**Background**

Small assembly shops buy handling equipment from our catalogue and fit it to their own tables. Many of them pick, screw or dispense on parts where the tool's angle does not matter, so a four-axis robot is more than they need. We want a three-axis SCARA robot arm for them: two turning joints and a vertical travel. We machine and assemble small automation equipment.

**Goals**

- Reach 600 mm from the first axis to the tool face, with 120 mm of vertical travel.
- Carry 5 kg at full speed, and 10 kg at reduced speed.
- Swing at least 230° at each joint, at 300°/s or more at the shoulder, 500°/s at the elbow and 0.8 m/s vertically.
- Repeat a position within ±0.03 mm.
- Bring two 4 mm and two 6 mm air lines and at least 20 signal lines (24 V) to the forearm.
- Hold the load when power fails, and know its position afterwards without a search move.
- Run two shifts for 8,000 hours between overhauls.

**Constraints**

- 500 arms a year, at a factory cost below €5,000 each without the controller.
- The controller is a separate cabinet, fed at 220 V and rated 1.35 kW. Its cables must plug in at the back of the arm.
- Customers' tables have four M10 threads on 220 x 188 mm. The base, with connectors but without plugs, may cover 320 x 250 mm.
- Mass below 40 kg, so that two people can place it.
- Dry indoor air, 0 to 45 °C.
- Emergency stop of category 1 to IEC 60204-1.
- Tooling money covers two machined moulds or dies at most. Assembly is by hand at benches.

The designer's answer:

**What the work asks of the joints**

The hard case is the arm stretched out with 5 kg at 600 mm. Load and carriage give about 6.1 x 0.6² = 2.2 kg m², and the forearm, at an estimated 14 kg centred 0.42 m out, 2.5. With the inner arm that makes about 5, and the motor's rotor and the wave generator add 0.8 through the gear.

The static case is 10 kg at full reach: 60 N m from the load and about 75 from the arm itself. Both turning axes are vertical, so weight loads their bearings and not their motors. Only the vertical axis has to hold against gravity.

**Lift only the tool**

The travel could sit at the base and raise the whole arm. Even without the lift's own 6 kg on the forearm, that raises about 27 kg at the 10 kg payload, or 265 N. With the lift at the forearm's end less than 12 kg moves, or 118 N at most, and a 200 W motor is enough.

A round quill through the forearm would be the usual form, but its spline nut pays only where the tool must also turn, and nobody asked for that. I use a carriage on two size 15 rails, 76 mm apart, on a channel-shaped column. The tool plate bolts to two lugs that travel in slots in the cover's front. They stand at least 3 mm proud of it, so a flat plate passes, and their faces lie 600 mm from the shoulder.

**Backlash decides the reducers**

±0.03 mm at 600 mm is 10 seconds of arc. A planetary gear with one minute of backlash would already allow 0.17 mm, so both joints get strain wave gears.

A ratio of 100 would turn the shoulder's gear at 5,000 rpm for the required 300°/s, above the 4,800 that the size 32 set bears in grease. At 50 to 1 the 750 W motor gives 2.39 x 50 x 0.75 = 90 N m rated and 281 N m peak. Full speed is 375°/s at 3,125 rpm, reached in about 5.8 x 6.54 / 281 = 0.13 s.

The elbow has a 400 W motor and a size 25 set, also 50 to 1: 39 N m rated, 98 peak, and 600°/s at 5,000 rpm of the permitted 5,600. Its motor rides on the forearm. A belt from the base would take 1.1 kg off the elbow, but 1.1 x 0.3² = 0.1 kg m² is only 2 % of the total.

**One sealed cartridge in two sizes**

Complete geared actuators would save design work, but the €5,000 limit points to bare gear sets in our own turned housings. In each joint one crossed roller bearing carries the arm. At the shoulder the static moment puts 2 x 135 / 0.099 = 2.7 kN on a bearing rated 42.1 kN.

I size the shoulder's structure for 304 N m, above the drive's peak. Twelve M6 screws on a 64 mm circle hold the arm by friction: at 10 kN each, 12 x 10,000 x 0.15 x 0.032 = 576 N m. The flexspline's eight M5 screws on 40 mm give only 240 N m in the same way, so a diamond-coated friction shim goes under it.

The wave generator floats 0.2 mm each way on an Oldham coupling, and motor and gear may be 0.08 mm out of line. Gear and bearing share one grease, kept in by two O-rings, the motor's shaft seal and a lip seal on a hardened flange.

**Links without a die**

Base and inner arm are sand cast in A356 and heat treated. Milled from solid, the base would start as a 26 kg block; die cast, the two links would use up both permitted tools. Sand casting asks for 1° of draft, rounded corners and openings for the cores, which then serve as hatches.

The inner arm is a 60 mm deep box with 8 mm walls. Even beside its floor window the static load gives under 5 MPa, so stiffness sets its depth. Both pilots are bored in one set-up, which keeps the 300 mm between axes true.

The forearm is a milled 6061 plate, 40 mm thick, because it is mostly seats and threads. The two moulds go to the ABS cover and the piece that closes its rear slot. Sheet parts are laser cut, and round parts turned.

**Driving and holding the lift**

A motor in line above the ball screw would stand at least 106 mm over the lift's top plate. I put it beside the screw, shaft down, with a toothed belt in a pocket under the plate. The screw has 20 mm lead, so 3,000 rpm gives 1 m/s, and the motor gives 180 N rated.

Twelve kilograms put 118 x 0.02 / 2π = 0.38 N m on the screw. The spring-applied brake holds 1.27 N m. A button on the forearm releases it, but only with the 24 V supply on. The load then sinks, so a warning to prop it first must go beside the button; the model has none.

**Eleven lines past two turning joints**

Motor, encoder, brake and user cables, an earth wire and four air tubes make a bundle about 25 mm across. Taking it through the joints would need hollow gear sets and motors set to one side. Instead it rises through a post on the base, arches over in a 34 mm conduit and enters the forearm above the elbow. Both conduit ends swivel, and the lines are tied only at post and forearm, so the twist spreads along them.

At the back are three unlike sockets and four air unions. The forearm's panel has the same unions and a 25-pin socket. Each motor has a multi-turn encoder, backed by a lithium cell in the base: 2,600 mAh at 0.1 mA lasts 26,000 hours without power.

**When the controller fails to stop**

Software ends each swing at ±130°. The shoulder meets rubber at 130.9° and a steel pin at 131.9°. A full-speed overrun brings ½ x 5.8 x 6.54² = about 124 J. Pin and seat yield at an estimated 45 kN and have 3.9 mm before the arm reaches the conduit post, which makes 175 J. Pin and gear set are renewed after such a crash.

The lift meets rubber buffers 1.5 mm past its stroke.

**Building and servicing it**

Joint cartridges, motors, lift and panel are built on the bench. The shoulder cartridge goes into the base and the arm is screwed on from inside. The gear set and motor follow with the foot upward. The forearm, complete with its lift, is then screwed on from below, and harness, panel and covers come last.

The cover lifts off with every line connected. The rear plate draws 100 mm off on its service loops for changing the cell. The encoder board stays in the base and has a spare socket, so a fresh cell goes on before the old one comes off.

**Check against the brief**

- Reach and travel: met, 600 mm and 120 mm.
- Payload: to be tested at 5 and 10 kg. The sums put its centre at the tool face; a load that reaches further out asks more of joints and rails, and how far it may reach is to be worked out before release.
- Swing and speed: met by joints and drives, 260° at each joint for 230°, 375°/s for 300, 600°/s for 500 and 1 m/s for 0.8; the conduit is still to be tried at full swing.
- Repeatability: to be tested.
- Air and signals: met, four lines and 25 pins for 20 signals.
- Holding the load: missed. The brake holds 3.3 times the load at 10 kg, but only as long as the belt between brake and screw is whole. A torn belt would drop the load on a hand under the tool, so before any arm is delivered, a spring-applied brake of the same torque must go on the ball screw itself, under a taller cover, and the cabinet must close it before a hand can reach in. The model has neither this brake nor the taller cover. To be worked out are a longer upper end for the screw, the brake's seat on the lift's top plate, where accessory threads now lie 23 mm from the screw's axis, and the 24 V feed for a second coil. The cover is the hard part: its roof is 2 mm above the top plate and already 2 mm higher than the conduit's underside, so a taller one must be shaped to clear the conduit at full swing. Position after a power cut: met while the cell lasts.
- 8,000 hours: to be tested. I plan new grease at 10,000; the elbow's gear speed is the doubtful point. Its mean over a working cycle, and the life of the wave generator's bearing at that speed, must be worked out first.
- Cost: not costed; prices for 500 arms a year must be gathered and set against the €5,000. Bare gear sets, sand castings and the outside conduit serve it.
- Cabinet: met for the plugs, which all go in at the back. The motors' ratings alone add up to 1.35 kW, so with losses all three at full rating would draw more. The draw over a working cycle is to be worked out and measured, and the drives must be limited if it exceeds the cabinet's rating.
- Table and space: met, M10 on 220 x 188 mm; 279 x 220 mm with connectors, within 320 x 250.
- Mass: met, about 35 kg of the 40 allowed; a second brake like the motor's adds 0.44 kg.
- Temperature: to be tested. Servo motors are commonly rated for air up to 40 °C, so their derating under the covers at 45 °C comes first.
- Emergency stop: to be tested with the cabinet.
- Tooling: met, two machined moulds, beside the castings' patterns and a steel-rule die for the buffers.

Some weak spots stay open. The crash figures are hand sums and need a crash test. The shoulder's motor comes out through the foot, so the arm must leave its table; whether that suits your customers is still to be asked. The cover's slots let dust in; if tests show that it wears rails or screw too soon, the slots need brush strips, which aren't in the model. At full shoulder swing the conduit's ends come from 419 to about 235 mm apart, and the height of its arch there has to be tried.

design.py (build123d, millimetres) builds the pieces and their assembly, and ends with product, the parts list, where each made piece names the folder of its shop programs. Its other words: bodies: what moves as one, the first standing still; joins: how the copies of a body hold; joints: a tree, each at 0 in the pose drawn; holds_by: the pair that keeps a setting, or hand, or load; stops: copies that meet at the end of a range; couples: gears, screws, belts and cables; cables: drawn only; order: each copy with the way it comes from, and how far; show: about six seconds of the product at work; stands: false if it is held, hung or bolted down; mounted: what a wall, door or bench holds; carries: the load of its use; yearly: how many are made in a year; spec: the ratings, loads, sizes and flows of such a product; drives: what moves each axis; tools: tool points with their payload; unit: two parts of one bought reducer or screw; tolerances: datums, sizes and fits that matter, by piece. Part 1 of 4:

FILE: design.py
"""Three-axis SCARA robot: 600 mm reach, 5 kg rated, 120 mm lift.

The shoulder axis is z, and the arm points along +x. Shoulder and elbow are strain wave joints of one construction in
two sizes. The lift is a ball screw between two rails, and carries the tool on two lugs in the cover's slots.
"""
import math
from dataclasses import dataclass, replace
from functools import cache, partial

from build123d import *


# ---- Axes and heights
ARM_L, FOREARM_L = 300, 300
SWING, STROKE = 130, 120
BASE_H, ARM_Z, ARM_H, PLATE_Z, PLATE_H = 167, 171, 60, 234, 40
FIT, NECK_PLAY = 0.04, 0.15  # come off the diameter of a pilot that centres no gear, and of a housing's neck
RECESS_PLAY = 0.5  # round a sheet cover in its recess
CAST_DRAFT = 1  # on the walls of base and inner arm

# ---- Base
FOOT_X0, FOOT_X1, FOOT_W, FOOT_T, FOOT_CORNER, FOOT_EDGE = -160, 99, 219, 18, 16, 3
FOOT_HOLES_X, FOOT_DOWELS_X, FOOT_HOLES_Y = (-141, 79), (-121, 59), 94
ANCHOR_SPOT_D = 22  # spot faces for ISO 7089 washers, M10
RELIEF_W, RELIEF_H = 124, 3
BASE_R, BASE_HALF, BASE_BLEND, BASE_ROOT, BASE_EDGE = 98.5, 79, 110, 8, 3
BASE_BACK = -155
BASE_WALL, BASE_DECK, BASE_LEDGE, CAST_FILLET = 10, 20, 20, 5
WELL_D = 178  # the shoulder housing's rim lies in this well
HATCH_R, HATCH_HALF, HATCH_BACK, HATCH_LAP, HATCH_SINK = 74, 48, -128, 11, 6  # opening in the foot
TRAY_X = -70  # the board's tray closes it behind this line, and the bottom plate in front
WINDOW_W, WINDOW_H, WINDOW_Z, WINDOW_CORNER, WINDOW_DEEP = 112, 106, 85, 10, 15  # opening behind the rear plate
POST_X, POST_D, POST_COLLAR_D, POST_H, POST_THREAD, POST_PITCH, CABLE_WAY = -125, 39, 58, 63, 32, 1.5, 25
POST_TAIL, RELIEF, POST_SOCKET = 18, (1.2, 2.5), (13, 17, 20)  # its stud, the relief's depth and width, and the depths of thread, core and cone
SADDLE_D, SADDLE_END, SADDLE_H, SADDLE_TIE, TIE_GROOVE = 29.6, -33, 11, -28, (5, 0.8)  # the half tube under the stud that the harness is tied to
STOP_X, STOP_Y, STOP_D, STOP_BORE, STOP_H = -126, 37, 21, 16, 15
STOP_HEAD, STOP_FLANGE_H, STOP_SHANK, STOP_PRESS = (17, 14), 2, (18, 34), 0.04  # the pin inside the sleeve, under it and in its bore
POST_WAY_W = 48  # the hollow under the post; the deck is solid beside it, round the stop pins
PAD_L, PAD_W, PAD_H, PAD_TAPER, PAD_BLEND = 112, 54, 2, 70, 6  # the low pad under post and stops, at its root
SPOT = 2  # depth of the spot faces under the anchor bolts
MARK_W, MARK_DEEP = 1.6, 1  # zero mark

# ---- Inner arm
ARM_R0, ARM_R1, ARM_HALF, ARM_BLEND, ARM_EDGE = 79.5, 63, 60.5, 260, 5
ARM_WALL, ARM_FLOOR, ARM_ROOM_X, ARM_STEP_X, ARM_RIB = 8, 10, 80, 236, (7, 14)
ARM_WELL_D, ARM_DISH_D, ARM_SCREW_FLOOR, ARM_SPOT_D, ARM_PILOT_DEEP = 143, 104, 16, 52, 6
ARM_WINDOW_X, ARM_WINDOW = 150, (84, 60)
ARM_COVER_X, ARM_COVER_W, ARM_COVER_SINK = (90, 344), 84, 2
ARM_NOTCH = 3.2  # zero mark

# ---- Forearm plate and cover; x counts from the elbow axis
TOOL_CLEAR = 3  # a flat tool plate on the lugs passes the cover, its screws and the plate by this much
FORE_R, FORE_FRONT, FORE_CORNER, BAND_H = 62.5, FOREARM_L - TOOL_CLEAR, 5, 29
BLOCK_BACK, BLOCK_W, BLOCK_CORNER = -77, 64, 3
ZERO_PIN_AT = (-70, -18)  # a gauge pin through the rear block sets the elbow to zero
ELBOW_STOP_X = 94  # the stop under the plate
BELT_POCKET_X, POCKET_W, POCKET_DEEP, POCKET_CORNER = (116, 278), 72, 31, 12
BELT_COVER_X, BELT_COVER_W, BELT_COVER_SINK = (110, 292), 109, 4
PULLEY_HOLE_D = 50
GATE_X, GATE_W, GATE_RELIEF = -61.2, 8, (3.175, 1)  # the rear cover's gate, and the width and depth of the relief under its scar
COVER_H, COVER_LOW, SLOPE_X, COVER_WALL, COVER_EDGE, COVER_PLAY = 244, 184, (116, 186), 3, 2.5, 0.3
COVER_DRAFT = 0.5
COVER_SCREWS_X, COVER_SCREWS_Y, COVER_SCREW_Z = (31, 111, 191, 271), 35, 5.5
REAR_SLOT_W, REAR_SLOT_DRAFT, REAR_SEAM = 46, 3, 0.4  # the slot in the cover's back that passes the conduit, at the roof
PEG_X, PEG_D, PEG_PLAY, ACCESS_D = -47, 3, 0.5, 7  # the rear cover's peg in the panel, and the way to its screw
SLOT_Y, SLOT_W, SLOT_Z, SLOT_L, SLOT_CORNER = 37, 24, 120.5, 183, 4
TOP_HOLES_X, TOP_HOLES_Y, TOP_HOLE_D = (207, 225), 16, 7  # M3 spacers, 6 across, pass them and stand on the lift's top plate
OPENING_R, OPENING_X, OPENING_HALF = 32, (10, 112), 48
PANEL_T, PANEL_Z, PANEL_HALF, PANEL_FRONT = 3.04, 440.5, 56, 114
SWIVEL_X, SWIVEL_D, SWIVEL_FLANGE_H, SWIVEL_NECK_D, SWIVEL_H = -6, 60, 12, 41, 44
ELBOW_D, ELBOW_BEND, SLEEVE_D, SLEEVE_X, CONDUIT_D, CONDUIT_Z = 30, 34, 41, (48, 94), 34, 522
FITTING_H, FITTING_FOOT, CONDUIT_GRIP, ARCH = 66, 12, 30, ((-48, 469), 85)
SWIVEL_BORE = 30.3  # leaves the nylon spigot room to swell
SWIVEL_GRIP, SWIVEL_ROOM, FUNNEL = 18, 36, (45, 7.5)  # the spigot's bearing length; the bore under it, and the diameter and height of its flared mouth
LANE_R, LOOP_R = 9, 12.4  # the lines' circle in the harness, and the outside of its braided sleeve
LOOP_TOP, LOOP_BEND, LOOP_NOTCH = 195, 55, 28  # where the harness starts to bend, over the forearm plate; its radius; the panel's notch for it
LINE_BEND, ARC_STEP = 3.2, 23  # a fixed line's bend radius in diameters, and the degrees between its points
TIE_W, TIE_T, TIE_HEAD, TIE_SLOT = 4.8, 1.3, (5.6, 8, 7.9), (6, 2.5)
TERMINAL_T, TERMINAL_END, STUD_L, EARTH_NUT = 0.8, (17.5, 0, 2.3), 10, (7, 4.6, 10)  # the nut's flats, height and flange
EARTH_WASHER, EARTH_SPOT = (4.3, 8, 0.5), (11, 0.3)  # DIN 6798 A, and the bare spot face under it
PLATE_EARTHS, PANEL_EARTH = [(93, -33), (93, -48)], (-20, -41)  # for the harness's earth wire and for the panel's strap
LAMP_LENS, BUTTON_CAP = (12, 7), (10, 1.5)
UNIONS_X, UNIONS_Y, LAMP_AT, BUTTON_AT, DSUB_AT = (23, 46, 69, 92), -35, (22, 31), (42, 20), (66, 38)
DSUB_FLANGE, DSUB_NOSE, DSUB_BODY, DSUB_CUTOUT, DSUB_PITCH = (53, 12.5), (38.4, 7.9), (41.3, 10.7), (42.5, 11.4), 47.04  # D-sub, IEC 60807-3, shell size B, 25 pins
DSUB_NOSE_H, SCREW_LOCK, JACK_THREAD = 6.1, (4.75, 6.2, 6), (2.85, 0.635, 5)  # over its flange; its screw locks' flats, height and M3 stud, and their 4-40 UNC thread
PANEL_POSTS, PANEL_POST_AF = [(58, -50), (58, 50), (107, -43), (107, 43)], 9.525

# ---- Lift; x counts from the ball screw, z from the top of the forearm plate
LUG_W, LUG_H, LUG_DEEP, LUG_GROOVE, LUG_PLAY = 14, 48, 20, 2, 0.1
LIFT_X, LIFT_HALF, LIFT_BACK = 242, 54, -46
LIFT_FOOT_T, LIFT_FOOT_FRONT, COLUMN_H, LIFT_TOP_T, LIFT_TOP_FRONT = 20, 50, 194, 14, 46
CHANNEL_W, CHANNEL_DEEP, RAIL_SHOULDER = 48, 34, 3
RAIL_Y, RAIL_W, RAIL_PITCH, BLOCK_TOP, BLOCK_L, BLOCK_WIDE, BLOCK_HOLES = 38, 15, 60, 28, 61.4, 34, 26  # profile rail 15
CARRIAGE_T, CARRIAGE_HALF, CARRIAGE_H, NUT_BOSS_W, NUT_BOSS_BACK = 12, 55, 62, 41, -26  # longer than its blocks, so that it bottoms first
LIFT_DOWN = 62  # of the stroke lies below the carriage as it stands
OVERRUN = 1.5  # from each end of the stroke to its buffer
BUFFER_W, BUFFER_L, BUFFER_H, BUFFER_CORNER, BUFFER_ROOM = 12, 60, 12, 3, (3, 0.2)  # and its room to swell, at each side and each end
SCREW_D, LEAD, NUT_D, NUT_BODY, NUT_FLANGE, NUT_PCD = 16, 20, 32, 28, (53, 38, 10), 42  # ball screw 1620
NUT_FLOAT = 1  # on the nut's bore, so that the nut settles on the screw's line before its flange is clamped
FIXED_BEARING, FLOATING_BEARING = (12, 28, 8), (10, 26, 8)  # 7001 and 6000: bore, outside, width
CAP_D, CAP_T, CAP_PCD, LOCK_NUT, SCREW_SPACER_H, DRIVE_END_D = 42, 5, 35, (22, 8), 5, 10
TEETH, BELT_PITCH, BELT_W, BELT_SPAN, BELT_Z = 24, 5, 9, 90, -17.5  # HTD 5M
PULLEY_HUB, PULLEY_FLANGE, PULLEY_FACE, PULLEY_OD, SET_SCREW_L = (27, 8), (42, 1.5), 11, 37.05, 6
MOTOR_PLATE, MOTOR_PLATE_SCREWS = (66, 108, 6.35), (19, 47)
BELT_SLACK, BELT_TAKE_UP = 7, 2  # the motor slides in so far that the belt goes over a flange, and out so far to tension it
TENSION_BLOCK, TENSION_GAP, SPANNER_ROOM = (12, 36, 10), 7, (10, 30, 5)

# ---- Sheet and boards
STEEL_T, REAR_T, ALLOY_T = 1.9, 2.28, 1.52
REAR_W, REAR_Z = 152, (20, 164)
REAR_SCREWS_Y, REAR_SCREWS_Z = 70, (35, 85, 135)
SOCKETS_Y, SOCKETS_Z, REAR_UNIONS_Y, REAR_UNIONS_Z = (-35, 0, 35), 52, (39, 13, -13, -39), 83
EARTHS_Y, EARTHS_Z = (22, -22), 101  # the supply's earth has a stud of its own, and the forearm's wire another
PLUG_PLATE, PLUG_PLATE_Z, PLUG_NOTCH = (106, 31), 58.5, (22, 17)  # carries the harness's two couplers behind the rear plate
PLUG_POSTS, PLUG_STUD_L, COUPLERS_Y = [(-8, 68), (8, 68)], 8, (-32, 32)
HEXAGON_STANDOFF_M, HEXAGON_STANDOFF_L, HEXAGON_STANDOFF_AF, HEXAGON_STANDOFF_DEPTH = 3, 50, 5.5, 8  # the plug plate's standoffs: thread, length, flats, thread depth
COUPLER_BODY, COUPLER_FLANGE, COUPLER_PITCH, COUPLER_L = (27, 11), (39, 12.5, 1.5), 33.3, (12, 9, 21)  # its tail, its mouth and the plug's end from the plate
BRACKET_X, BRACKET_W, BRACKET_H, BRACKET_FOOT, BRACKET_BEND, BRACKET_TIE_Z = 88, 42, 62, 26, 2, 52
BOARD_T, STANDOFF_H = 1.6, 8
ENCODER_BOARD, ENCODER_BOARD_AT, BRAKE_BOARD, BRAKE_BOARD_Z = (46, 84), (-94, 0), (50, 70), 172
BOARD_EDGE, CELL_HOLDER, CELL_HOLDER_AT, CELL_D, CELL_L = 4.5, (58, 17, 14), (0, 116), 14.3, 50.3
ENCODER_PLUGS = dict(shoulder=(0, -27), trunk=(0, -14), elbow=(0, -1), lift=(0, 12), cell=(-7, 35), spare=(7, 35))  # on the encoder board
BRAKE_PLUGS, PLUG_H = dict(trunk=(-16, 14), coil=(-16, -14), button=(16, 14), lamp=(16, -14)), 7  # on the brake board

UP, DOWN, FRONT, BACK, LEFT, RIGHT = (0, 0, 1), (0, 0, -1), (1, 0, 0), (-1, 0, 0), (0, 1, 0), (0, -1, 0)
LOW = (Align.CENTER, Align.CENTER, Align.MIN)
HIGH = (Align.CENTER, Align.CENTER, Align.MAX)
PITCH = {3: 0.5, 4: 0.7, 5: 0.8, 6: 1, 10: 1.5}
CLEAR = {3: 3.4, 4: 4.5, 5: 5.5, 6: 6.6, 10: 11}
HEAD = {3: 5.5, 4: 7, 5: 8.5, 6: 10, 10: 16}  # ISO 4762
KEY_AF = {3: 2.5, 4: 3, 5: 4, 6: 5, 10: 8}
SINK = {3: 6.2, 4: 8, 5: 9.5, 6: 11}
CONE = 6.8  # countersink for ISO 10642, M3
DRILL_POINT, DOWEL, SMALL_DOWEL = 140, (5, 16), (4, 12)
LUG_DOWEL_OUT, ARM_DOWEL_OUT = 6, 4  # how far the small dowels stand out
DOWEL_SLOT = (7, 5, 9)  # for the second dowel of a pair: length, width, depth
ZERO_SLOT_DEEP = 3  # a like slot takes the tip of a gauge pin


@dataclass(frozen=True)
class Motor:
    """An AC servo motor to the usual frame sizes; its face lies on z = 0, and its shaft points down."""
    name: str
    frame: float
    pilot: float
    pcd: float
    screw: int
    flange_t: float
    shaft: float
    shaft_l: float
    key: tuple  # width, length, depth in the shaft, depth in the hub (DIN 6885)
    case_l: float
    brake_l: float
    rotor: tuple  # diameter, length
    grams: tuple  # case, rotor, encoder, brake
    encoder_l: float = 22
    shoulder: float = 3.5  # of the shaft, below the face


@dataclass(frozen=True)
class Joint:
    """A strain wave joint. The circular spline seats on z = 0, with the motor above and the output below."""
    name: str
    motor: Motor
    size: int
    ratio: int
    gear: str  # its type and rated torque
    torque: tuple  # at the joint: rated, peak
    spline: tuple  # outside, width, bolt circle
    cup: tuple  # depth, boss, bore, bolt circle
    hub: tuple  # of the wave generator: diameter, height
    gear_screw: int
    gear_grams: tuple
    bearing: tuple  # bore, outside, width, roller circle, roller
    bearing_rating: float
    bearing_grams: tuple
    shoulders: tuple  # for the inner and the outer ring
    seal: tuple  # shaft, outside, width
    neck: float  # housing round the circular spline
    body: float  # housing round the bearing
    rim: tuple  # diameter, low and high face, bolt circle, screw
    retainer_pcd: float
    flange_pcd: float
    output: tuple  # flange height, spigot, bolt circle, screws
    housing: tuple  # material, finish
    tap_depth: float  # in the housing

    face = property(lambda j: j.motor.shaft_l + 0.5)  # of the motor
    top = property(lambda j: j.face - MOTOR_FLANGE_T)  # of the housing
    boss = property(lambda j: -j.cup[0])  # the flexspline's output face
    hub_face = property(lambda j: j.boss - SHIM_T)
    boss_t = property(lambda j: round(0.21 * j.size, 1))
    hub_back = property(lambda j: j.boss - 1.2)
    bearing_top = property(lambda j: j.hub_back - HUB_LIP)
    bearing_low = property(lambda j: j.bearing_top - j.bearing[2])
    retainer_low = property(lambda j: j.bearing_low - RETAINER_T)
    out = property(lambda j: j.bearing_low - j.output[0])  # the face that the inner arm is screwed to


MOTOR_FLANGE_T, MOTOR_SPIGOT, RETAINER_T, RETAINER_SPIGOT, WASHER_T, ORING_CORD = 10, 5.5, 12, 1.5, 3.04, 1.5
HUB_LIP, HUB_ROOT = 8, 0.4  # the hub's shoulder takes the arm screws' whole preload; the chamfer that the wheel leaves at each ground root
KEEPER_SINK = 5  # of the screws that hold the output flange on the hub
CLAMP_GAP = 0.3  # left open so that bearing rings are squeezed at their least width
OLDHAM_FLOAT, OLDHAM_RIM, OLDHAM_TONGUE, OLDHAM_CLIP = 0.2, (5, 3), (6, 1.5), (1.5, 1.2)  # its slide each way; its flange, tongues and circlip, each wide and high
ORING_GROOVE, SHIM_T = (2, 1.15), 0.15  # the grooves' width and depth, and the friction shim
ENCODER = "23 bit absolute encoder"
SHOULDER_MOTOR = Motor(f"AC servo motor 750 W, 2.39 N m, 220 V, 80 frame, shaft seal, {ENCODER}", 80, 70, 90, 6, 8, 19, 35, (6, 14, 3.5, 2.8), 75, 0, (44, 50), (1500, 650, 90, 0))
ELBOW_MOTOR = Motor(f"AC servo motor 400 W, 1.27 N m, 220 V, 60 frame, shaft seal, {ENCODER}", 60, 50, 70, 5, 6, 14, 30, (5, 12, 3, 2.3), 64, 0, (32, 42), (760, 290, 70, 0))
LIFT_MOTOR = replace(ELBOW_MOTOR, name=f"AC servo motor 200 W, 0.64 N m, 220 V, 60 frame, 24 V brake 1.27 N m, {ENCODER}", case_l=48, brake_l=36, rotor=(32, 26), grams=(560, 230, 70, 440))
SHOULDER = Joint("Shoulder", SHOULDER_MOTOR, 32, 50, "99 N m, high-torque type", (90, 281), spline=(110, 14, 100), cup=(23.8, 52, 26, 40), hub=(31.4, 20.2), gear_screw=5, gear_grams=(445, 178, 200, 12, 55),
                 bearing=(80, 120, 16, 99, 6.1), bearing_rating=42.1, bearing_grams=(402, 298), shoulders=(90, 110), seal=(90, 110, 8),
                 neck=132, body=140, rim=(176, -19, -7, 165, 6), retainer_pcd=130, flange_pcd=121, output=(14, 40, 64, 12),
                 housing=("aluminium 6061-T6", "black anodised"), tap_depth=13)
ELBOW = Joint("Elbow", ELBOW_MOTOR, 25, 50, "39 N m", (39, 98), spline=(85, 10, 75), cup=(21.8, 40, 20, 30), hub=(25.1, 15.2), gear_screw=4, gear_grams=(210, 84, 90, 7, 29),
              bearing=(50, 80, 13, 64.3, 4.9), bearing_rating=20.9, bearing_grams=(157, 113), shoulders=(58, 71), seal=(60, 72, 8),
              neck=99, body=99, rim=(116, -9, 1, 107, 4), retainer_pcd=89, flange_pcd=92, output=(15, 22, 36, 8),
              housing=("steel C45", "blackened steel"), tap_depth=8)

# ---- Heights that follow
SHOULDER_Z = 142
PLATE_TOP, COVER_Z = PLATE_Z + PLATE_H, PLATE_Z + BAND_H
ELBOW_Z = PLATE_TOP - ELBOW.rim[1]
WELL_Z, PAD_Z = SHOULDER_Z - SHOULDER.rim[2], BASE_H + PAD_H
ARM_SEAT0, ARM_SEAT1 = SHOULDER_Z - SHOULDER.out - ARM_Z, ELBOW_Z + ELBOW.out - ARM_Z
PANEL_TOP = PANEL_Z + PANEL_T
COLUMN_TOP, COLUMN_MID = LIFT_FOOT_T + COLUMN_H, LIFT_FOOT_T + COLUMN_H / 2
CARRIAGE_Z = COLUMN_MID - STROKE / 2 + LIFT_DOWN
CARRIAGE_FRONT, LUG_Z = BLOCK_TOP + CARRIAGE_T, (LUG_H - CARRIAGE_H) / 2
NUT_Z = (NUT_BODY - NUT_FLANGE[2]) / 2  # the nut's seat, on top of the carriage's boss
BLOCK_EDGE = RAIL_Y - BLOCK_WIDE / 2  # the boss's left flank is pushed against the left block
BUFFER_X, BUFFER_SINK = BLOCK_TOP + CARRIAGE_T / 2, BUFFER_H + OVERRUN - (COLUMN_H - STROKE - CARRIAGE_H) / 2
THREAD_Z = (LIFT_FOOT_T - 1, COLUMN_TOP + 2)  # the ball screw's two shoulders
FIXED_Z = THREAD_Z[0] - 2 * FIXED_BEARING[2]
PULLEY_H = PULLEY_HUB[1] + 2 * PULLEY_FLANGE[1] + PULLEY_FACE
PULLEY_TOP = BELT_Z + PULLEY_FACE / 2 + PULLEY_FLANGE[1]
MOTOR_X = LIFT_X - BELT_SPAN
TENSION_X, TENSION_Z = MOTOR_X - MOTOR_PLATE[0] / 2 - TENSION_GAP - TENSION_BLOCK[0] / 2, MOTOR_PLATE[2] / 2
TONGUE = COVER_WALL + COVER_PLAY  # the cover's skirt sits this far in on the plate


# ======== Holes and sections
@dataclass(frozen=True)
class Holes:
    """Like holes that start at the points `at` and run along `way`."""
    name: str
    at: list
    way: tuple
    d: float
    depth: float
    kind: str = "plain"  # or tapped, reamed, bored
    through: bool = True
    sink: tuple = None  # counterbore: diameter, depth
    cone: float = None  # countersink's diameter

    core = property(lambda h: round(h.d - PITCH[h.d], 1) if h.kind == "tapped" else h.d - 0.2 if h.kind == "reamed" else h.d)
    drilled = property(lambda h: h.depth + (0 if h.through else 3 * PITCH[h.d] if h.kind == "tapped" else 1.5))
    point = property(lambda h: h.core / 2 / math.tan(math.radians(DRILL_POINT / 2)))


def clear(name, at, way, screw, depth, sunk=0):
    return Holes(name, at, way, CLEAR[screw], depth, sink=(SINK[screw], sunk) if sunk else None)


def countersunk(name, at, way, depth):
    return Holes(name, at, way, CLEAR[3], depth, cone=CONE)


def tapped(name, at, way, screw, depth, through=False):
    return Holes(name, at, way, screw, depth, "tapped", through)


def reamed(name, at, way, d, depth, through=False):
    return Holes(name, at, way, d, depth, "reamed", through)


def stop_bores(at, way, depth):
    """Bored right through, so that a bent stop pin can be driven out."""
    return Holes("stop pins", at, way, STOP_SHANK[0], depth, "bored", cone=STOP_SHANK[0] + 1)


def circle_of(pcd, count, z, first=0, x=0):
    return [(x + pcd / 2 * math.cos(a), pcd / 2 * math.sin(a), z) for a in (math.radians(first + 360 * k / count) for k in range(count))]


def pairs(xs, y, z):
    """Points on both sides of the middle plane."""
    return [(x, side * y, z) for x in xs for side in (-1, 1)]


def at_height(points, z, dx=0):
    return [(p[0] + dx, p[1], z) for p in points]


def bevelled(points):
    """Corners (r, z) of a half section; a third number chamfers that corner."""
    corners = []
    for before, corner, after in zip(points[-1:] + points, points, points[1:] + points):
        here = Vector(*corner[:2])
        ends = [here + (Vector(*p[:2]) - here).normalized() * corner[2] for p in (before, after)] if len(corner) > 2 else [here]
        corners += [(round(p.X, 4), round(p.Y, 4)) for p in ends]
    return corners


def half_section(points):
    with BuildSketch(Plane.XZ) as section:
        with BuildLine():
            Polyline(*bevelled(points), close=True)
        make_face()
    return section.sketch


def ring_section(bore, outside, z0, z1, edge=0.3):
    return [(bore / 2, z0, edge), (outside / 2, z0, edge), (outside / 2, z1, edge), (bore / 2, z1, edge)]


def mouths(holes):
    return [Location(Plane(p, z_dir=-Vector(holes.way))) for p in holes.at]


def cut_holes(*groups):
    """Takes the holes out of the part that is being built. Threads are drawn at their major diameter."""
    for h in groups:
        r, over = h.d / 2, 1
        mouth = [(h.sink[0] / 2, over), (h.sink[0] / 2, -h.sink[1]), (r, -h.sink[1])] if h.sink else [(h.cone / 2, over), (h.cone / 2, 0), (r, r - h.cone / 2)] if h.cone else [(r, over)]
        step = [(r, -h.depth), (h.core / 2, -h.depth)] if h.kind != "plain" else []
        end = [(r, -h.depth - over), (0, -h.depth - over)] if h.through else [*step, (h.core / 2, -h.drilled), (0, -h.drilled - h.point)]
        tool = Solid.revolve(half_section([(0, over), *mouth, *end]).face(), 360, Axis.Z)
        add([mouth * tool for mouth in mouths(h)], mode=Mode.SUBTRACT)


def threads_of(h):
    return [{"male": False, "d": h.d, "pitch": PITCH[h.d], "from": list(p), "to": list(Vector(p) + Vector(h.way) * h.depth)} for p in h.at]


def rounded_box(x0, x1, width, corner, z=0):
    with BuildSketch(Plane.XY.offset(z)) as plan:
        with Locations(((x0 + x1) / 2, 0)):
            RectangleRounded(x1 - x0, width, corner)
    return plan.sketch


def level(sketch, z):
    return sketch.moved(Location((0, 0, z)))


def zero_slot(plane):
    """Lies across the way of its joint."""
    with BuildSketch(plane) as slot:
        SlotOverall(*DOWEL_SLOT[:2])
    return slot.sketch


# ======== Base
HATCH_SCREWS, TRAY_SCREWS = circle_of(2 * HATCH_R + 12, 4, HATCH_SINK, 45), pairs((HATCH_BACK + 6, TRAY_X - 12), HATCH_HALF + 6, HATCH_SINK)
REAR_SCREWS = [(BASE_BACK, side * REAR_SCREWS_Y, z) for z in REAR_SCREWS_Z for side in (-1, 1)]
BASE_HOLES = dict(
    foot=clear("anchor bolts M10", pairs(FOOT_HOLES_X, FOOT_HOLES_Y, 0), UP, 10, FOOT_T),
    dowels=reamed("table dowels", pairs(FOOT_DOWELS_X, FOOT_HOLES_Y, 0), UP, 8, FOOT_T, True),
    hatch=tapped("bottom plate and board tray", HATCH_SCREWS + TRAY_SCREWS, UP, 4, 8),
    housing=tapped("shoulder housing", circle_of(SHOULDER.rim[3], 8, WELL_Z, 22.5), DOWN, 6, 15),
    rear=tapped("rear plate", REAR_SCREWS, FRONT, 4, 9))
SHOULDER_STOPS = stop_bores(pairs([STOP_X], STOP_Y, PAD_Z), DOWN, PAD_Z - WELL_Z + BASE_LEDGE)


def tower_plan(inset=0, corner=4):
    """Round in front, running back through hollow blends into a box."""
    r, half, back = BASE_R - inset, BASE_HALF - inset, FOOT_X0 + 0.5 + 1.6 * inset
    with BuildSketch() as plan:
        Circle(r)
        Rectangle(-back, 2 * half, align=(Align.MAX, Align.CENTER))
        fillet([v for v in plan.vertices() if abs(abs(v.Y) - half) < 1e-3 and v.X > back + 1], BASE_BLEND + inset)
        fillet(plan.vertices().group_by(Axis.X)[0], corner)
    return plan.sketch


def hatch_plan(grow=0):
    with BuildSketch() as plan:
        Circle(HATCH_R + grow)
        Rectangle(grow - HATCH_BACK, 2 * (HATCH_HALF + grow), align=(Align.MAX, Align.CENTER))
        fillet([v for v in plan.vertices() if v.X < 0 and abs(abs(v.Y) - HATCH_HALF - grow) < 1e-3], 14)
    return plan.sketch


def window_plan():
    with BuildSketch(Plane.YZ.offset(BASE_BACK)) as plan:
        with Locations((0, WINDOW_Z)):
            RectangleRounded(WINDOW_W, WINDOW_H, WINDOW_CORNER)
    return plan.sketch


def foot_plan(z=0, inset=0):
    grow = (FOOT_T - z) * math.tan(math.radians(CAST_DRAFT)) - inset
    return rounded_box(FOOT_X0 - grow, FOOT_X1 + grow, FOOT_W + 2 * grow, FOOT_CORNER + grow, z)


def pad_plan():
    with BuildSketch(Plane.XY.offset(BASE_H)) as plan:
        with Locations((POST_X, 0)):
            SlotOverall(PAD_L, PAD_W, rotation=90)
    return plan.sketch


@cache
def base_skin(stock=0):
    """The outside as cast, with stock under the foot and on the pad."""
    with BuildPart() as tower:
        extrude(level(tower_plan(), FOOT_T), BASE_H - FOOT_T, taper=CAST_DRAFT)
        fillet(tower.edges().group_by(Axis.Z)[-1], BASE_EDGE)
        with Locations((0, 0, FOOT_T)):
            Box(4 * FOOT_W, 4 * FOOT_W, FOOT_T / 2, align=HIGH)
        fillet([e for e in tower.edges().group_by(Axis.Z)[2] if e.length < 2 * FOOT_W], BASE_ROOT)
        extrude(foot_plan(FOOT_T / 3, 0.2), BASE_H, taper=CAST_DRAFT, mode=Mode.INTERSECT)
        extrude(level(offset(tower_plan(), BASE_ROOT + 0.5, mode=Mode.PRIVATE), 0), 2 * BASE_H, mode=Mode.INTERSECT)
    with BuildPart() as skin:
        extrude(foot_plan(-stock), FOOT_T + stock, taper=CAST_DRAFT)
        fillet(skin.edges().group_by(Axis.Z)[-1], FOOT_EDGE)
        add(tower.part)
        extrude(pad_plan(), PAD_H + stock, taper=PAD_TAPER)
        fillet(skin.faces().filter_by(Plane.XY).sort_by(Axis.Z)[-2].inner_wires()[0].edges(), PAD_BLEND)
    return skin.part


@cache
def base_room():
    """The motor's room and, behind the shoulder's well, the way up to the conduit post."""
    with BuildPart() as way:
        extrude(rounded_box(BASE_BACK + 9, -WELL_D / 2 - 8, POST_WAY_W, 10, WINDOW_Z), BASE_H - BASE_DECK - WINDOW_Z, taper=CAST_DRAFT)
        fillet(way.edges().group_by(Axis.Z)[-1] + way.edges().group_by(Axis.Z)[0], CAST_FILLET)
    with BuildPart() as room:
        extrude(level(tower_plan(BASE_WALL, 12), FOOT_T + 1), WELL_Z - BASE_LEDGE - FOOT_T - 1, taper=CAST_DRAFT)
        fillet(room.edges().group_by(Axis.Z)[-1] + room.edges().group_by(Axis.Z)[0], CAST_FILLET)
        add(way.part)
    return room.part


def make_base():
    with BuildPart() as base:
        add(base_skin())
        add(base_room(), mode=Mode.SUBTRACT)
        extrude(hatch_plan(), 2 * FOOT_T, mode=Mode.SUBTRACT)
        extrude(hatch_plan(HATCH_LAP + 2 * RECESS_PLAY), HATCH_SINK, mode=Mode.SUBTRACT)
        Box(4 * FOOT_W, RELIEF_W, RELIEF_H, align=LOW, mode=Mode.SUBTRACT)
        with Locations((BASE_BACK, 0, FOOT_T)):  # face for the rear plate
            Box(20, FOOT_W, BASE_H, align=(Align.MAX, Align.CENTER, Align.MIN), mode=Mode.SUBTRACT)
        extrude(window_plan(), WINDOW_DEEP, mode=Mode.SUBTRACT)
        top = BASE_H + 1
        revolve(half_section([(0, top), (WELL_D / 2, top), (WELL_D / 2, WELL_Z), (SHOULDER.neck / 2, WELL_Z, 0.8), (SHOULDER.neck / 2, WINDOW_Z), (0, WINDOW_Z)]), Axis.Z, mode=Mode.SUBTRACT)
        with Locations((POST_X, 0, PAD_Z)):  # M32 x 1.5 for the conduit post
            Hole(POST_THREAD / 2, 2 * BASE_DECK)
        with Locations(*at_height(BASE_HOLES["foot"].at, FOOT_T - SPOT)):
            Cylinder(ANCHOR_SPOT_D / 2, BASE_ROOT, align=LOW, mode=Mode.SUBTRACT)
        with Locations((0, -BASE_R, BASE_H)):
            Box(MARK_W, 30, 2 * MARK_DEEP, mode=Mode.SUBTRACT)
        cut_holes(*BASE_HOLES.values(), SHOULDER_STOPS)
    return base.part


POST_SECTION = [(CABLE_WAY / 2, SADDLE_END, 0.8), (SADDLE_D / 2, SADDLE_END, 0.4),
                *[(SADDLE_D / 2 - deep * TIE_GROOVE[1], SADDLE_TIE + side * TIE_GROOVE[0] / 2) for deep, side in ((0, -1), (1, -1), (1, 1), (0, 1))],
                (SADDLE_D / 2, -POST_TAIL), (POST_THREAD / 2, (POST_THREAD - SADDLE_D) / 2 - POST_TAIL), (POST_THREAD / 2, -sum(RELIEF)), (POST_THREAD / 2 - RELIEF[0], -RELIEF[1]), (POST_THREAD / 2 - RELIEF[0], 0),
                (POST_D / 2, 0, 0.4), (POST_D / 2, POST_H - 20), (POST_COLLAR_D / 2, POST_H - 11), (POST_COLLAR_D / 2, POST_H, 2), (POST_THREAD / 2, POST_H), (POST_THREAD / 2, POST_H - POST_SOCKET[0]),
                ((POST_THREAD - POST_PITCH) / 2, POST_H - POST_SOCKET[0]), ((POST_THREAD - POST_PITCH) / 2, POST_H - POST_SOCKET[1]), (CABLE_WAY / 2, POST_H - POST_SOCKET[2])]


def make_conduit_post():
    """Screwed into the base with thread lock. Half of its tail is cut away, so that a tie draws the harness against the other half."""
    with BuildPart() as post:
        revolve(half_section(POST_SECTION), Axis.Z)
        with Locations((0, 0, SADDLE_END)):
            Box(POST_D, POST_D, SADDLE_H, align=(Align.CENTER, Align.MAX, Align.MIN), mode=Mode.SUBTRACT)
    return post.part


STOP_SECTION = [(0, -STOP_SHANK[1]), (STOP_SHANK[0] / 2 - 0.5, -STOP_SHANK[1]), ((STOP_SHANK[0] + STOP_PRESS) / 2, 2 - STOP_SHANK[1]), ((STOP_SHANK[0] + STOP_PRESS) / 2, 0, 0.4),
                (STOP_D / 2, 0, 0.3), (STOP_D / 2, STOP_FLANGE_H, 0.3), (STOP_HEAD[0] / 2, STOP_FLANGE_H, 0.4), (STOP_HEAD[0] / 2, STOP_FLANGE_H + STOP_HEAD[1], 0.8), (0, STOP_FLANGE_H + STOP_HEAD[1])]
STOP_PULLER = tapped("puller", [(0, 0, STOP_FLANGE_H + STOP_HEAD[1])], DOWN, 6, 8)


def make_stop_pin():  # tough steel, pressed in up to its flange
    with BuildPart() as pin:
        revolve(half_section(STOP_SECTION), Axis.Z)
        cut_holes(STOP_PULLER)
    return pin.part


def make_stop_sleeve():
    """Stretched over a stop pin's head; the inner arm's flank meets it just past the shoulder's or the elbow's range."""
    with BuildPart() as sleeve:
        Cylinder(STOP_D / 2, STOP_H, align=LOW)
        Hole(STOP_BORE / 2)
    return sleeve.part


# ======== Inner arm; z counts from its underside
ARM_COVER_SCREWS = pairs((ARM_COVER_X[0] + 20, 215, ARM_L + 18), ARM_COVER_W / 2 - 6, ARM_COVER_SINK)
ARM_ZERO = Plane((ARM_L + ZERO_PIN_AT[0], ZERO_PIN_AT[1], ARM_H), (*ZERO_PIN_AT, 0), UP)


def dowel_y(j):
    """Of the dowel that clocks a joint's output to the arm."""
    return j.output[2] / 2 + 6


ARM_HOLES = dict(
    shoulder=tapped("shoulder output", circle_of(SHOULDER.output[2], SHOULDER.output[3], ARM_SEAT0, 15), UP, 6, 16),
    elbow=clear("elbow output", circle_of(ELBOW.output[2], ELBOW.output[3], ARM_SEAT1 - ARM_SCREW_FLOOR, 22.5, ARM_L), UP, 6, ARM_SCREW_FLOOR),
    cover=tapped("arm cover", ARM_COVER_SCREWS, UP, 4, ARM_FLOOR - ARM_COVER_SINK, True))
ARM_DOWELS = dict(
    shoulder=reamed("shoulder's dowel", [(0, dowel_y(SHOULDER), ARM_SEAT0)], UP, SMALL_DOWEL[0], SMALL_DOWEL[1] - ARM_DOWEL_OUT),
    elbow=reamed("elbow's dowel", [(ARM_L, dowel_y(ELBOW), ARM_SEAT1)], DOWN, SMALL_DOWEL[0], SMALL_DOWEL[1] - ARM_DOWEL_OUT))


def arm_plan(inset=0):
    with BuildSketch() as plan:
        Circle(ARM_R0 - inset)
        with Locations((ARM_L, 0)):
            Circle(ARM_R1 - inset)
        Rectangle(ARM_L, 2 * (ARM_HALF - inset), align=(Align.MIN, Align.CENTER))
        fillet([v for v in plan.vertices() if abs(abs(v.Y) - ARM_HALF + inset) < 1e-3], ARM_BLEND + inset)
    return plan.sketch


def arm_windows():
    with BuildSketch() as plan:
        with Locations((ARM_WINDOW_X, 0)):
            SlotOverall(*ARM_WINDOW)
        with Locations((ARM_L, 0)):
            Circle(ARM_WINDOW[1] / 2)
    return plan.sketch


def arm_cover_plan(grow=0):
    with BuildSketch() as plan:
        with Locations((sum(ARM_COVER_X) / 2, 0)):
            RectangleRounded(ARM_COVER_X[1] - ARM_COVER_X[0] + 2 * grow, ARM_COVER_W + 2 * grow, 20 + grow)
    return plan.sketch


@cache
def arm_skin(stock=0):
    """The outside as cast, with stock on the underside."""
    with BuildPart() as skin:
        extrude(level(arm_plan(-stock * math.tan(math.radians(CAST_DRAFT))), -stock), ARM_H + stock, taper=CAST_DRAFT)
        fillet(skin.edges().group_by(Axis.Z)[-1], ARM_EDGE)
    return skin.part


@cache
def arm_room():
    """The hollow: full height along the neck, with a rib under the top, and lower under the elbow's seat."""
    width = 2 * (ARM_HALF - ARM_WALL)
    with BuildPart() as end:
        with BuildSketch(Plane.XY.offset(ARM_FLOOR)):
            SlotCenterPoint((ARM_STEP_X, 0), (ARM_L, 0), width - 4)
        extrude(amount=ARM_SEAT1 - ARM_SCREW_FLOOR - 2 - ARM_FLOOR, taper=CAST_DRAFT)
        fillet(end.edges().group_by(Axis.Z)[-1] + end.edges().group_by(Axis.Z)[0], CAST_FILLET)
    with BuildPart() as room:
        extrude(rounded_box(ARM_ROOM_X, ARM_STEP_X, width, 14, ARM_FLOOR), ARM_H - ARM_WALL - ARM_FLOOR, taper=CAST_DRAFT)
        with Locations((0, 0, ARM_H - ARM_WALL)):
            Box(2 * ARM_L, ARM_RIB[0], ARM_RIB[1], align=HIGH, mode=Mode.SUBTRACT)
        fillet([e for e in room.edges() if abs(abs(e.center().Y) - ARM_RIB[0] / 2) < 1e-3 and abs(e.center().Z - ARM_H + ARM_WALL + ARM_RIB[1] / 2) < 1], CAST_FILLET)
        fillet(room.edges().group_by(Axis.Z)[-1] + room.edges().group_by(Axis.Z)[0], CAST_FILLET - 1)
        add(end.part)
    return room.part


def make_inner_arm():
    with BuildPart() as arm:
        add(arm_skin())
        add(arm_room(), mode=Mode.SUBTRACT)
        extrude(arm_windows(), ARM_FLOOR + 2, mode=Mode.SUBTRACT)
        extrude(arm_cover_plan(RECESS_PLAY), ARM_COVER_SINK, mode=Mode.SUBTRACT)
        pilot = SHOULDER.output[1] / 2
        revolve(half_section([(0, -1), (ARM_WELL_D / 2, -1), (ARM_WELL_D / 2, ARM_SEAT0), (pilot, ARM_SEAT0, 0.5), (pilot, ARM_SEAT0 + ARM_PILOT_DEEP), (0, ARM_SEAT0 + ARM_PILOT_DEEP)]), Axis.Z, mode=Mode.SUBTRACT)
        spot, pilot = ARM_SEAT1 - ARM_SCREW_FLOOR, ELBOW.output[1] / 2
        seat = half_section([(0, spot - 5), (ARM_SPOT_D / 2, spot - 5), (ARM_SPOT_D / 2, spot), (pilot, spot), (pilot, ARM_SEAT1, 0.5), (ARM_DISH_D / 2, ARM_SEAT1), (ARM_DISH_D / 2, ARM_H + 1), (0, ARM_H + 1)])
        revolve(seat.moved(Location((ARM_L, 0, 0))), Axis((ARM_L, 0, 0), UP), mode=Mode.SUBTRACT)
        extrude(zero_slot(ARM_ZERO), -ZERO_SLOT_DEEP, mode=Mode.SUBTRACT)
        with Locations((0, -ARM_R0, 0)):
            Box(ARM_NOTCH, 20, 2 * ARM_NOTCH, mode=Mode.SUBTRACT)
        cut_holes(*ARM_HOLES.values(), *ARM_DOWELS.values())
    return arm.part


ARM_COVER_HOLES = clear("screws", at_height(ARM_COVER_SCREWS, 0), UP, 4, ALLOY_T)


def make_arm_cover():
    with BuildPart() as cover:
        extrude(arm_cover_plan(), ALLOY_T)
        cut_holes(ARM_COVER_HOLES)
    return cover.part


# ======== The two strain wave joints
# Each gear set and its output bearing share one room and one strain wave grease (NLGI 2): teeth, cup and both bearings are packed, and the gap between
# wave generator and motor flange is half filled. Two O-rings, the motor's shaft seal and the lip seal keep it in; the faces and screw heads at retainer,
# hub and output flange get flange sealant. The circular spline's seat is finished in one holding with the bearing's, and so is the flexspline's on the hub.
# The wave generator floats on an Oldham coupling and centres itself in the flexspline, so that the motor's offset puts no side load on either.
def housing_section(j, stock=0):
    """The stock lies on the bearing's seat and shoulder."""
    rim, low, high = j.rim[0] / 2, *j.rim[1:3]
    seat, shoulder = j.bearing[1] / 2 - stock, j.bearing_top - stock
    end, way = j.bearing_low - RETAINER_SPIGOT, 1.27 * j.size + 1.5
    neck, body = (j.neck - NECK_PLAY) / 2, (j.body - FIT) / 2
    return [(j.spline[0] / 2, j.top, 0.8), (neck, j.top, 0.8), (neck, high), (rim, high, 0.8), (rim, low, 0.8), (body, low), (body, end, 0.8),
            (seat, end, 0.5 + stock), (seat, shoulder), (j.shoulders[1] / 2, shoulder, 0.3 + stock), (j.shoulders[1] / 2, j.hub_back + 2),
            (round(way), j.hub_back + 2, 0.5), (round(way), 0, 0.5), (j.spline[0] / 2, 0)]


def housing_holes(j):
    low, high, pcd, screw = j.rim[1:]
    start, way = (low, UP) if j is SHOULDER else (high, DOWN)
    return dict(mount=clear("mounting screws", circle_of(pcd, 8, start, 22.5), way, screw, high - low),
                spline=tapped("circular spline", circle_of(j.spline[2], 12, 0), DOWN, j.gear_screw, j.tap_depth),
                flange=tapped("motor flange", circle_of(j.flange_pcd, 4, j.top, 22.5), DOWN, j.gear_screw, j.tap_depth),
                retainer=tapped("retainer", circle_of(j.retainer_pcd, 8, j.bearing_low - RETAINER_SPIGOT, 22.5), UP, 4, j.tap_depth))


def make_housing(j):
    with BuildPart() as housing:
        revolve(half_section(housing_section(j)), Axis.Z)
        cut_holes(*housing_holes(j).values())
    return housing.part


def retainer_section(j):
    spigot, face, seal = (j.bearing[1] - FIT) / 2, j.bearing_low - RETAINER_SPIGOT - CLAMP_GAP, j.seal[1] / 2
    return [(seal - 2, j.bearing_low, 0.3), (spigot, j.bearing_low, 0.4), (spigot, face), (j.body / 2 - 0.2, face, 0.3), (j.body / 2 - 0.2, j.retainer_low, 0.3),
            (seal, j.retainer_low, 0.6), (seal, j.retainer_low + j.seal[2]), (seal - 2, j.retainer_low + j.seal[2], 0.3)]


def retainer_holes(j):
    return dict(screws=clear("screws", circle_of(j.retainer_pcd, 8, j.retainer_low, 22.5), UP, 4, RETAINER_T - RETAINER_SPIGOT - CLAMP_GAP, 4.4))


def make_retainer(j):
    """Squeezes the bearing's outer ring shut, and carries the lip seal."""
    with BuildPart() as retainer:
        revolve(half_section(retainer_section(j)), Axis.Z)
        cut_holes(*retainer_holes(j).values())
    return retainer.part


def hub_section(j, stock=0):
    """The pilot's thinner end leads the flexspline on, and centres the cup washer. The stock lies on pilot, face, bearing seat and shoulder."""
    pilot, spigot, seat, face = j.cup[2] / 2, (j.output[1] - FIT) / 2, j.bearing[0] / 2, j.bearing_low + CLAMP_GAP
    land, lead, end = j.boss + 4, pilot - 0.15, j.boss + j.boss_t + WASHER_T
    cup, shoulder = j.hub_face + stock, j.bearing_top - stock
    return [(0, end), (lead, end, 0.5), (lead, land + 0.5), (pilot + stock, land), (pilot + stock, cup, HUB_ROOT), (j.cup[1] / 2, cup, 0.3 + stock), (j.cup[1] / 2, j.hub_back),
            (j.shoulders[0] / 2, j.hub_back, 0.5), (j.shoulders[0] / 2, shoulder, 0.3 + stock), (seat + stock, shoulder, HUB_ROOT), (seat + stock, face, 0.6 + stock),
            (spigot, face), (spigot, j.out - 4, 0.8), (0, j.out - 4)]


def hub_holes(j):
    """The shoulder's arm screws pass through the hub from inside; the elbow's come up through the arm into it."""
    (pcd, count), face = j.output[2:], j.bearing_low + CLAMP_GAP
    arm = (clear("arm screws", circle_of(pcd, count, j.hub_back, 15), DOWN, 6, j.hub_back - j.bearing_low, 6.5) if j is SHOULDER
           else tapped("arm screws", circle_of(pcd, count, face, 22.5), UP, 6, 10.5))
    return dict(arm=arm, cup=tapped("flexspline", circle_of(j.cup[3], 8, j.hub_face), DOWN, j.gear_screw, 2 * j.gear_screw + 2),
                keepers=tapped("keeper screws", circle_of(pcd + 6, 2, face), UP, 3, 8))


def make_hub(j):
    with BuildPart() as hub:
        revolve(half_section(hub_section(j)), Axis.Z)
        cut_holes(*hub_holes(j).values())
    return hub.part


def output_flange_section(j):
    return [(j.output[1] / 2, j.out, 0.5), (j.seal[0] / 2, j.out, 0.5), (j.seal[0] / 2, j.bearing_low, 1), (j.output[1] / 2, j.bearing_low, 0.6)]


def output_flange_holes(j):
    return dict(arm=clear("arm screws", at_height(hub_holes(j)["arm"].at, j.bearing_low), DOWN, 6, j.output[0]),
                keepers=clear("keeper screws", at_height(hub_holes(j)["keepers"].at, j.out), UP, 3, j.output[0], KEEPER_SINK),
                dowel=Holes("the arm's dowel", [(0, dowel_y(j), j.out)], UP, SMALL_DOWEL[0] + 0.3, ARM_DOWEL_OUT, through=False))


def make_output_flange(j):
    """Squeezes the bearing's inner ring between hub and arm; the seal runs on its hardened rim. Two screws keep it on the hub until the arm is on."""
    with BuildPart() as flange:
        revolve(half_section(output_flange_section(j)), Axis.Z)
        cut_holes(*output_flange_holes(j).values())
    return flange.part


def cup_washer_holes(j):
    return clear("screws", circle_of(j.cup[3], 8, WASHER_T), DOWN, j.gear_screw, WASHER_T)


def make_cup_washer(j):
    with BuildPart() as washer:
        Cylinder(j.cup[1] / 2, WASHER_T, align=LOW)
        Hole(j.cup[2] / 2)
        cut_holes(cup_washer_holes(j))
    return washer.part


def make_friction_shim(j):  # bought; its diamond grit lets the flexspline's eight screws hold the peak torque
    with BuildPart() as shim:
        Cylinder(j.cup[1] / 2, SHIM_T, align=LOW)
        Hole(j.cup[2] / 2 + 0.5)
        cut_holes(cup_washer_holes(j))
    return shim.part


def oring_groove(j):
    """Root radius, lower and upper wall of the groove in the motor flange's spigot."""
    return j.spline[0] / 2 - ORING_GROOVE[1], j.top - 1.5 - ORING_GROOVE[0], j.top - 1.5


def oring_bores(j):
    """Of the O-ring on the motor flange's spigot, and of the one round the motor's pilot, under its face."""
    return j.spline[0] - 2 * ORING_CORD, j.motor.pilot


def motor_flange_section(j):
    spigot, pilot, neck, (root, low, high) = j.spline[0] / 2, j.motor.pilot / 2, (j.neck - NECK_PLAY) / 2, oring_groove(j)
    rebate, floor = pilot + ORING_GROOVE[0], j.face - ORING_GROOVE[1]
    return [(pilot, floor, 0.3), (rebate, floor), (rebate, j.face), (neck, j.face, 0.5), (neck, j.top, 0.3), (spigot, j.top), (spigot, high), (root, high), (root, low), (spigot, low),
            (spigot, j.top - MOTOR_SPIGOT, 0.6), (pilot, j.top - MOTOR_SPIGOT, 0.5)]


def motor_flange_holes(j):
    return dict(screws=clear("screws", circle_of(j.flange_pcd, 4, j.face, 22.5), DOWN, j.gear_screw, MOTOR_FLANGE_T),
                motor=tapped("motor", circle_of(j.motor.pcd, 4, j.face, 45), DOWN, j.motor.screw, MOTOR_FLANGE_T))  # blind, so that they don't pass the O-rings by


def make_motor_flange(j):
    with BuildPart() as flange:
        revolve(half_section(motor_flange_section(j)), Axis.Z)
        cut_holes(*motor_flange_holes(j).values())
    return flange.part


def shaft_spacer_section(j):
    return ring_section(j.motor.shaft + 0.1, j.motor.shaft + 6, j.hub[1], j.face - j.motor.shoulder)


def make_shaft_spacer(j):
    with BuildPart() as spacer:
        revolve(half_section(shaft_spacer_section(j)), Axis.Z)
    return spacer.part


def make_end_washer(j):
    with BuildPart() as washer:
        Cylinder(j.motor.shaft / 2 + 3, WASHER_T, align=LOW)
        Hole(CLEAR[j.motor.screw] / 2)
    return washer.part


def spline_holes(j):
    return clear("screws", circle_of(j.spline[2], 12, j.spline[1]), DOWN, j.gear_screw, j.spline[1])


def make_circular_spline(j):  # bought; the fine teeth are drawn smooth
    with BuildPart() as spline:
        Cylinder(j.spline[0] / 2, j.spline[1], align=LOW)
        chamfer(spline.edges().filter_by(GeomType.CIRCLE), 0.01 * j.spline[0])
        Hole(0.501 * 2.54 * j.size)
        cut_holes(spline_holes(j))
    return spline.part

def make_flexspline(j):  # bought
    r, t, low, boss, bore = 0.4965 * 2.54 * j.size, 0.03 * j.size, j.boss, j.cup[1] / 2, j.cup[2] / 2
    with BuildPart() as cup:
        revolve(half_section([(bore, low, 0.5), (boss, low), (boss, low + t / 2), (r - 4 * t, low + t / 2), (r - t / 2, low + 4 * t), (r - t / 2, -t), (r, 0), (r, j.spline[1]), (r - 1.5 * t, j.spline[1]),
                              (r - 1.5 * t, low + 4.5 * t), (r - 4.5 * t, low + 1.5 * t), (boss, low + 1.5 * t), (boss, low + j.boss_t), (bore, low + j.boss_t)]), Axis.Z)
        cut_holes(clear("screws", circle_of(j.cup[3], 8, low), UP, j.gear_screw, j.boss_t))
    return cup.part


def oldham_levels(j):
    """The faces of the slider: on the wave generator, and under the hub's flange."""
    return j.spline[1] - 0.3, j.hub[1] - OLDHAM_RIM[1]


def make_wave_generator(j):  # bought with its Oldham coupling; its ellipse of a few tenths isn't drawn
    pitch, w = 2.54 * j.size, j.spline[1]
    ball, track = 0.07 * pitch, 0.41 * pitch
    with BuildPart() as plug:
        Cylinder(0.475 * pitch, oldham_levels(j)[0], align=LOW)
        with BuildSketch(Plane.XY.offset(w / 2)):
            Circle(track + 0.4 * ball)
            Circle(track - 0.4 * ball, mode=Mode.SUBTRACT)
        extrude(amount=w, mode=Mode.SUBTRACT)
        with Locations((0, 0, w / 2)), PolarLocations(track, 23):
            Sphere(ball / 2)
        Hole(j.hub[0] / 2 + OLDHAM_FLOAT)
        Cylinder(j.hub[0] / 2 + OLDHAM_CLIP[0] + OLDHAM_FLOAT, OLDHAM_CLIP[1], align=LOW, mode=Mode.SUBTRACT)
        with Locations((0, 0, oldham_levels(j)[0])):
            Box(OLDHAM_TONGUE[0], j.hub[0] + 2 * (OLDHAM_RIM[0] + 1), OLDHAM_TONGUE[1], align=HIGH, mode=Mode.SUBTRACT)
    return plug.part


def make_oldham_slider(j):  # bought with the wave generator; its tongues cross
    (low, high), (wide, deep), across = oldham_levels(j), OLDHAM_TONGUE, j.hub[0] + 2 * OLDHAM_RIM[0]
    with BuildPart() as slider:
        with Locations((0, 0, low)):
            Cylinder(across / 2, high - low, align=LOW)
            Box(wide, across - 1, deep, align=HIGH)
        with Locations((0, 0, high)):
            Box(across - 1, wide, deep, align=LOW)
        Hole(j.hub[0] / 2 + OLDHAM_FLOAT)
    return slider.part


def make_oldham_hub(j):  # bought with the wave generator, bored for the motor's shaft; its circlip is drawn as a collar
    m, r, under = j.motor, j.hub[0] / 2, oldham_levels(j)[1]
    with BuildPart() as hub:
        with Locations((0, 0, under)):
            Cylinder(r + OLDHAM_RIM[0], OLDHAM_RIM[1], align=LOW)
            Box(2 * j.hub[0], *OLDHAM_TONGUE, align=LOW, mode=Mode.SUBTRACT)
        Cylinder(r, j.hub[1], align=LOW)
        Cylinder(r + OLDHAM_CLIP[0], OLDHAM_CLIP[1], align=LOW)
        Hole(m.shaft / 2)
        Box(m.shaft / 2 + m.key[3], m.key[0], j.hub[1], align=(Align.MIN, Align.CENTER, Align.MIN), mode=Mode.SUBTRACT)
    return hub.part


def make_roller_outer_ring(j):  # bought
    _, outside, width, pitch, roller = j.bearing
    r, h, mid = pitch / 2 + 0.25, 0.707 * roller, width / 2
    with BuildPart() as ring:
        revolve(half_section([(r, 0), (outside / 2, 0, 0.05 * width), (outside / 2, width, 0.05 * width), (r, width), (r, mid + h), (r + h, mid), (r, mid - h)]), Axis.Z)
    return ring.part


def make_roller_inner_ring(j):  # bought; the crossed rollers are drawn as one ridge
    bore, _, width, pitch, roller = j.bearing
    r, h, mid = pitch / 2, 0.707 * roller, width / 2
    with BuildPart() as ring:
        revolve(half_section([(bore / 2, 0, 0.05 * width), (r - 0.25, 0), (r - 0.25, mid - h), (r, mid - h), (r + h, mid), (r, mid + h), (r - 0.25, mid + h), (r - 0.25, width), (bore / 2, width, 0.05 * width)]), Axis.Z)
    return ring.part


def make_lip_seal(j):  # bought
    r, room, w = j.seal[0] / 2, (j.seal[1] - j.seal[0]) / 2, j.seal[2]
    case = [(0.9, 0), (1, 0.1), (1, 0.9), (0.9, 1), (0.76, 1), (0.72, 0.95), (0.72, 0.28)]
    lip = [(0.3, 0.28), (0.25, 0.42), (0.3, 0.56), (0.4, 0.62), (0.4, 0.72), (0.3, 0.95), (0.23, 0.95), (0, 0.72), (0.205, 0.28), (0.22, 0)]
    with BuildPart() as seal:
        revolve(half_section([(r + a * room, b * w) for a, b in case] + [(r + a * w, b * w) for a, b in lip]), Axis.Z)
    return seal.part


def make_oring(bore):  # bought
    with BuildPart() as ring:
        Torus((bore + ORING_CORD) / 2, ORING_CORD / 2)
    return ring.part


# ======== Servo motors (bought)
PLUG = (13, 17, 15)  # out from the case, wide, high
KEY_AT = 8.5  # from the shaft's end to the key's middle


def motor_holes(m):
    return clear("screws", circle_of(m.pcd, 4, m.flange_t, 45), DOWN, m.screw, m.flange_t)


def shaft_end_hole(m):
    return tapped("end screw", [(0, 0, -m.shaft_l)], UP, m.screw, 15)


def motor_outline(m, z):
    """The square frame, with its corners hollowed for the screws."""
    with BuildSketch(Plane.XY.offset(z)) as outline:
        Rectangle(m.frame, m.frame)
        with PolarLocations(m.pcd / 2 + 4, 4, 45):
            Circle(HEAD[m.screw] / 2 + 5.5, mode=Mode.SUBTRACT)
    return outline.sketch


def plug_at(m, which):
    """Where a plug stands on the side of the motor."""
    return {"power": (m.frame / 2, -10, m.case_l - 12), "brake": (m.frame / 2, 10, m.case_l + 14), "encoder": (m.frame / 2 - 4, 0, m.case_l + m.brake_l + m.encoder_l / 2)}[which]


def add_plug(m, which):
    with Locations(Location(plug_at(m, which)) * Location((PLUG[0] / 2 - 1, 0, 0))):
        Box(PLUG[0] + 2, *PLUG[1:])


def make_motor_case(m):
    with BuildPart() as case:
        with BuildSketch():
            RectangleRounded(m.frame, m.frame, 3)
        extrude(amount=m.flange_t)
        extrude(motor_outline(m, m.flange_t), m.case_l - m.flange_t)
        revolve(half_section([(0, 0), (0, -3), (m.pilot / 2, -3, 0.4), (m.pilot / 2, 0)]), Axis.Z)
        add_plug(m, "power")
        Hole(m.shaft / 2 + 1.55)
        with Locations((0, 0, m.case_l / 2)):
            Cylinder(m.rotor[0] / 2 + 0.6, m.rotor[1] + 4, mode=Mode.SUBTRACT)
        cut_holes(motor_holes(m))
    return case.part


def make_motor_brake(m):
    with BuildPart() as brake:
        extrude(motor_outline(m, m.case_l), m.brake_l)
        add_plug(m, "brake")
        with Locations((0, 0, m.case_l + m.brake_l / 2)):
            Cylinder(m.shaft / 2 + 1.55, m.brake_l, mode=Mode.SUBTRACT)
            Cylinder(m.frame / 3 + 0.5, 4.4, mode=Mode.SUBTRACT)
    return brake.part


def make_motor_encoder(m):
    z = m.case_l + m.brake_l
    with BuildPart() as cap:
        with BuildSketch(Plane.XY.offset(z)):
            Rectangle(m.frame - 8, m.frame - 8)
            chamfer(vertices(), m.frame / 5)
        extrude(amount=m.encoder_l)
        chamfer(cap.edges().group_by(Axis.Z)[-1], 1.5)
        add_plug(m, "encoder")
        with Locations((0, 0, z)):
            Cylinder(20, m.encoder_l - 4, align=LOW, mode=Mode.SUBTRACT)
    return cap.part


def key_outline(key, x):
    with BuildSketch(Plane.YZ.offset(x)) as outline:
        SlotOverall(key[1], key[0], rotation=90)
    return outline.sketch


def make_motor_rotor(m):  # shaft, magnets, brake disc and code disc
    end = m.case_l + m.brake_l + 8
    with BuildPart() as rotor:
        revolve(half_section([(0, -m.shaft_l), (m.shaft / 2, -m.shaft_l, 0.5), (m.shaft / 2, -m.shoulder), (m.shaft / 2 + 1.5, -m.shoulder), (m.shaft / 2 + 1.5, end), (17, end), (17, end + 2), (0, end + 2)]), Axis.Z)
        with Locations((0, 0, m.case_l / 2)):
            Cylinder(m.rotor[0] / 2, m.rotor[1])
        if m.brake_l:
            with Locations((0, 0, m.case_l + m.brake_l / 2)):
                Cylinder(m.frame / 3, 4)
        extrude(level(key_outline(m.key, m.shaft / 2 - m.key[2]), KEY_AT - m.shaft_l), m.key[0], mode=Mode.SUBTRACT)
        cut_holes(shaft_end_hole(m))
    return rotor.part


def make_key(key):  # DIN 6885 A, bought
    with BuildPart() as piece:
        extrude(key_outline(key, 0), key[0])
    return piece.part


# ======== Forearm plate; x counts from the elbow axis, z from its underside
COLUMN_SCREWS = pairs((-38, -9), 47, 0)
COLUMN_DOWELS = pairs([-38], 30, 0)
LIFT_BOLTS, LIFT_DOWELS = pairs((-23.5, 40), 47, 0), pairs([14], 47, 0)
BELT_COVER_SCREWS = pairs((122, 190, 256), 47, BELT_COVER_SINK)
BRACKET_SCREWS, TENSION_SCREWS = pairs([BRACKET_X - 17], 14, 0), pairs([0], 12, 0)
SKIRT_Z = BAND_H + COVER_SCREW_Z
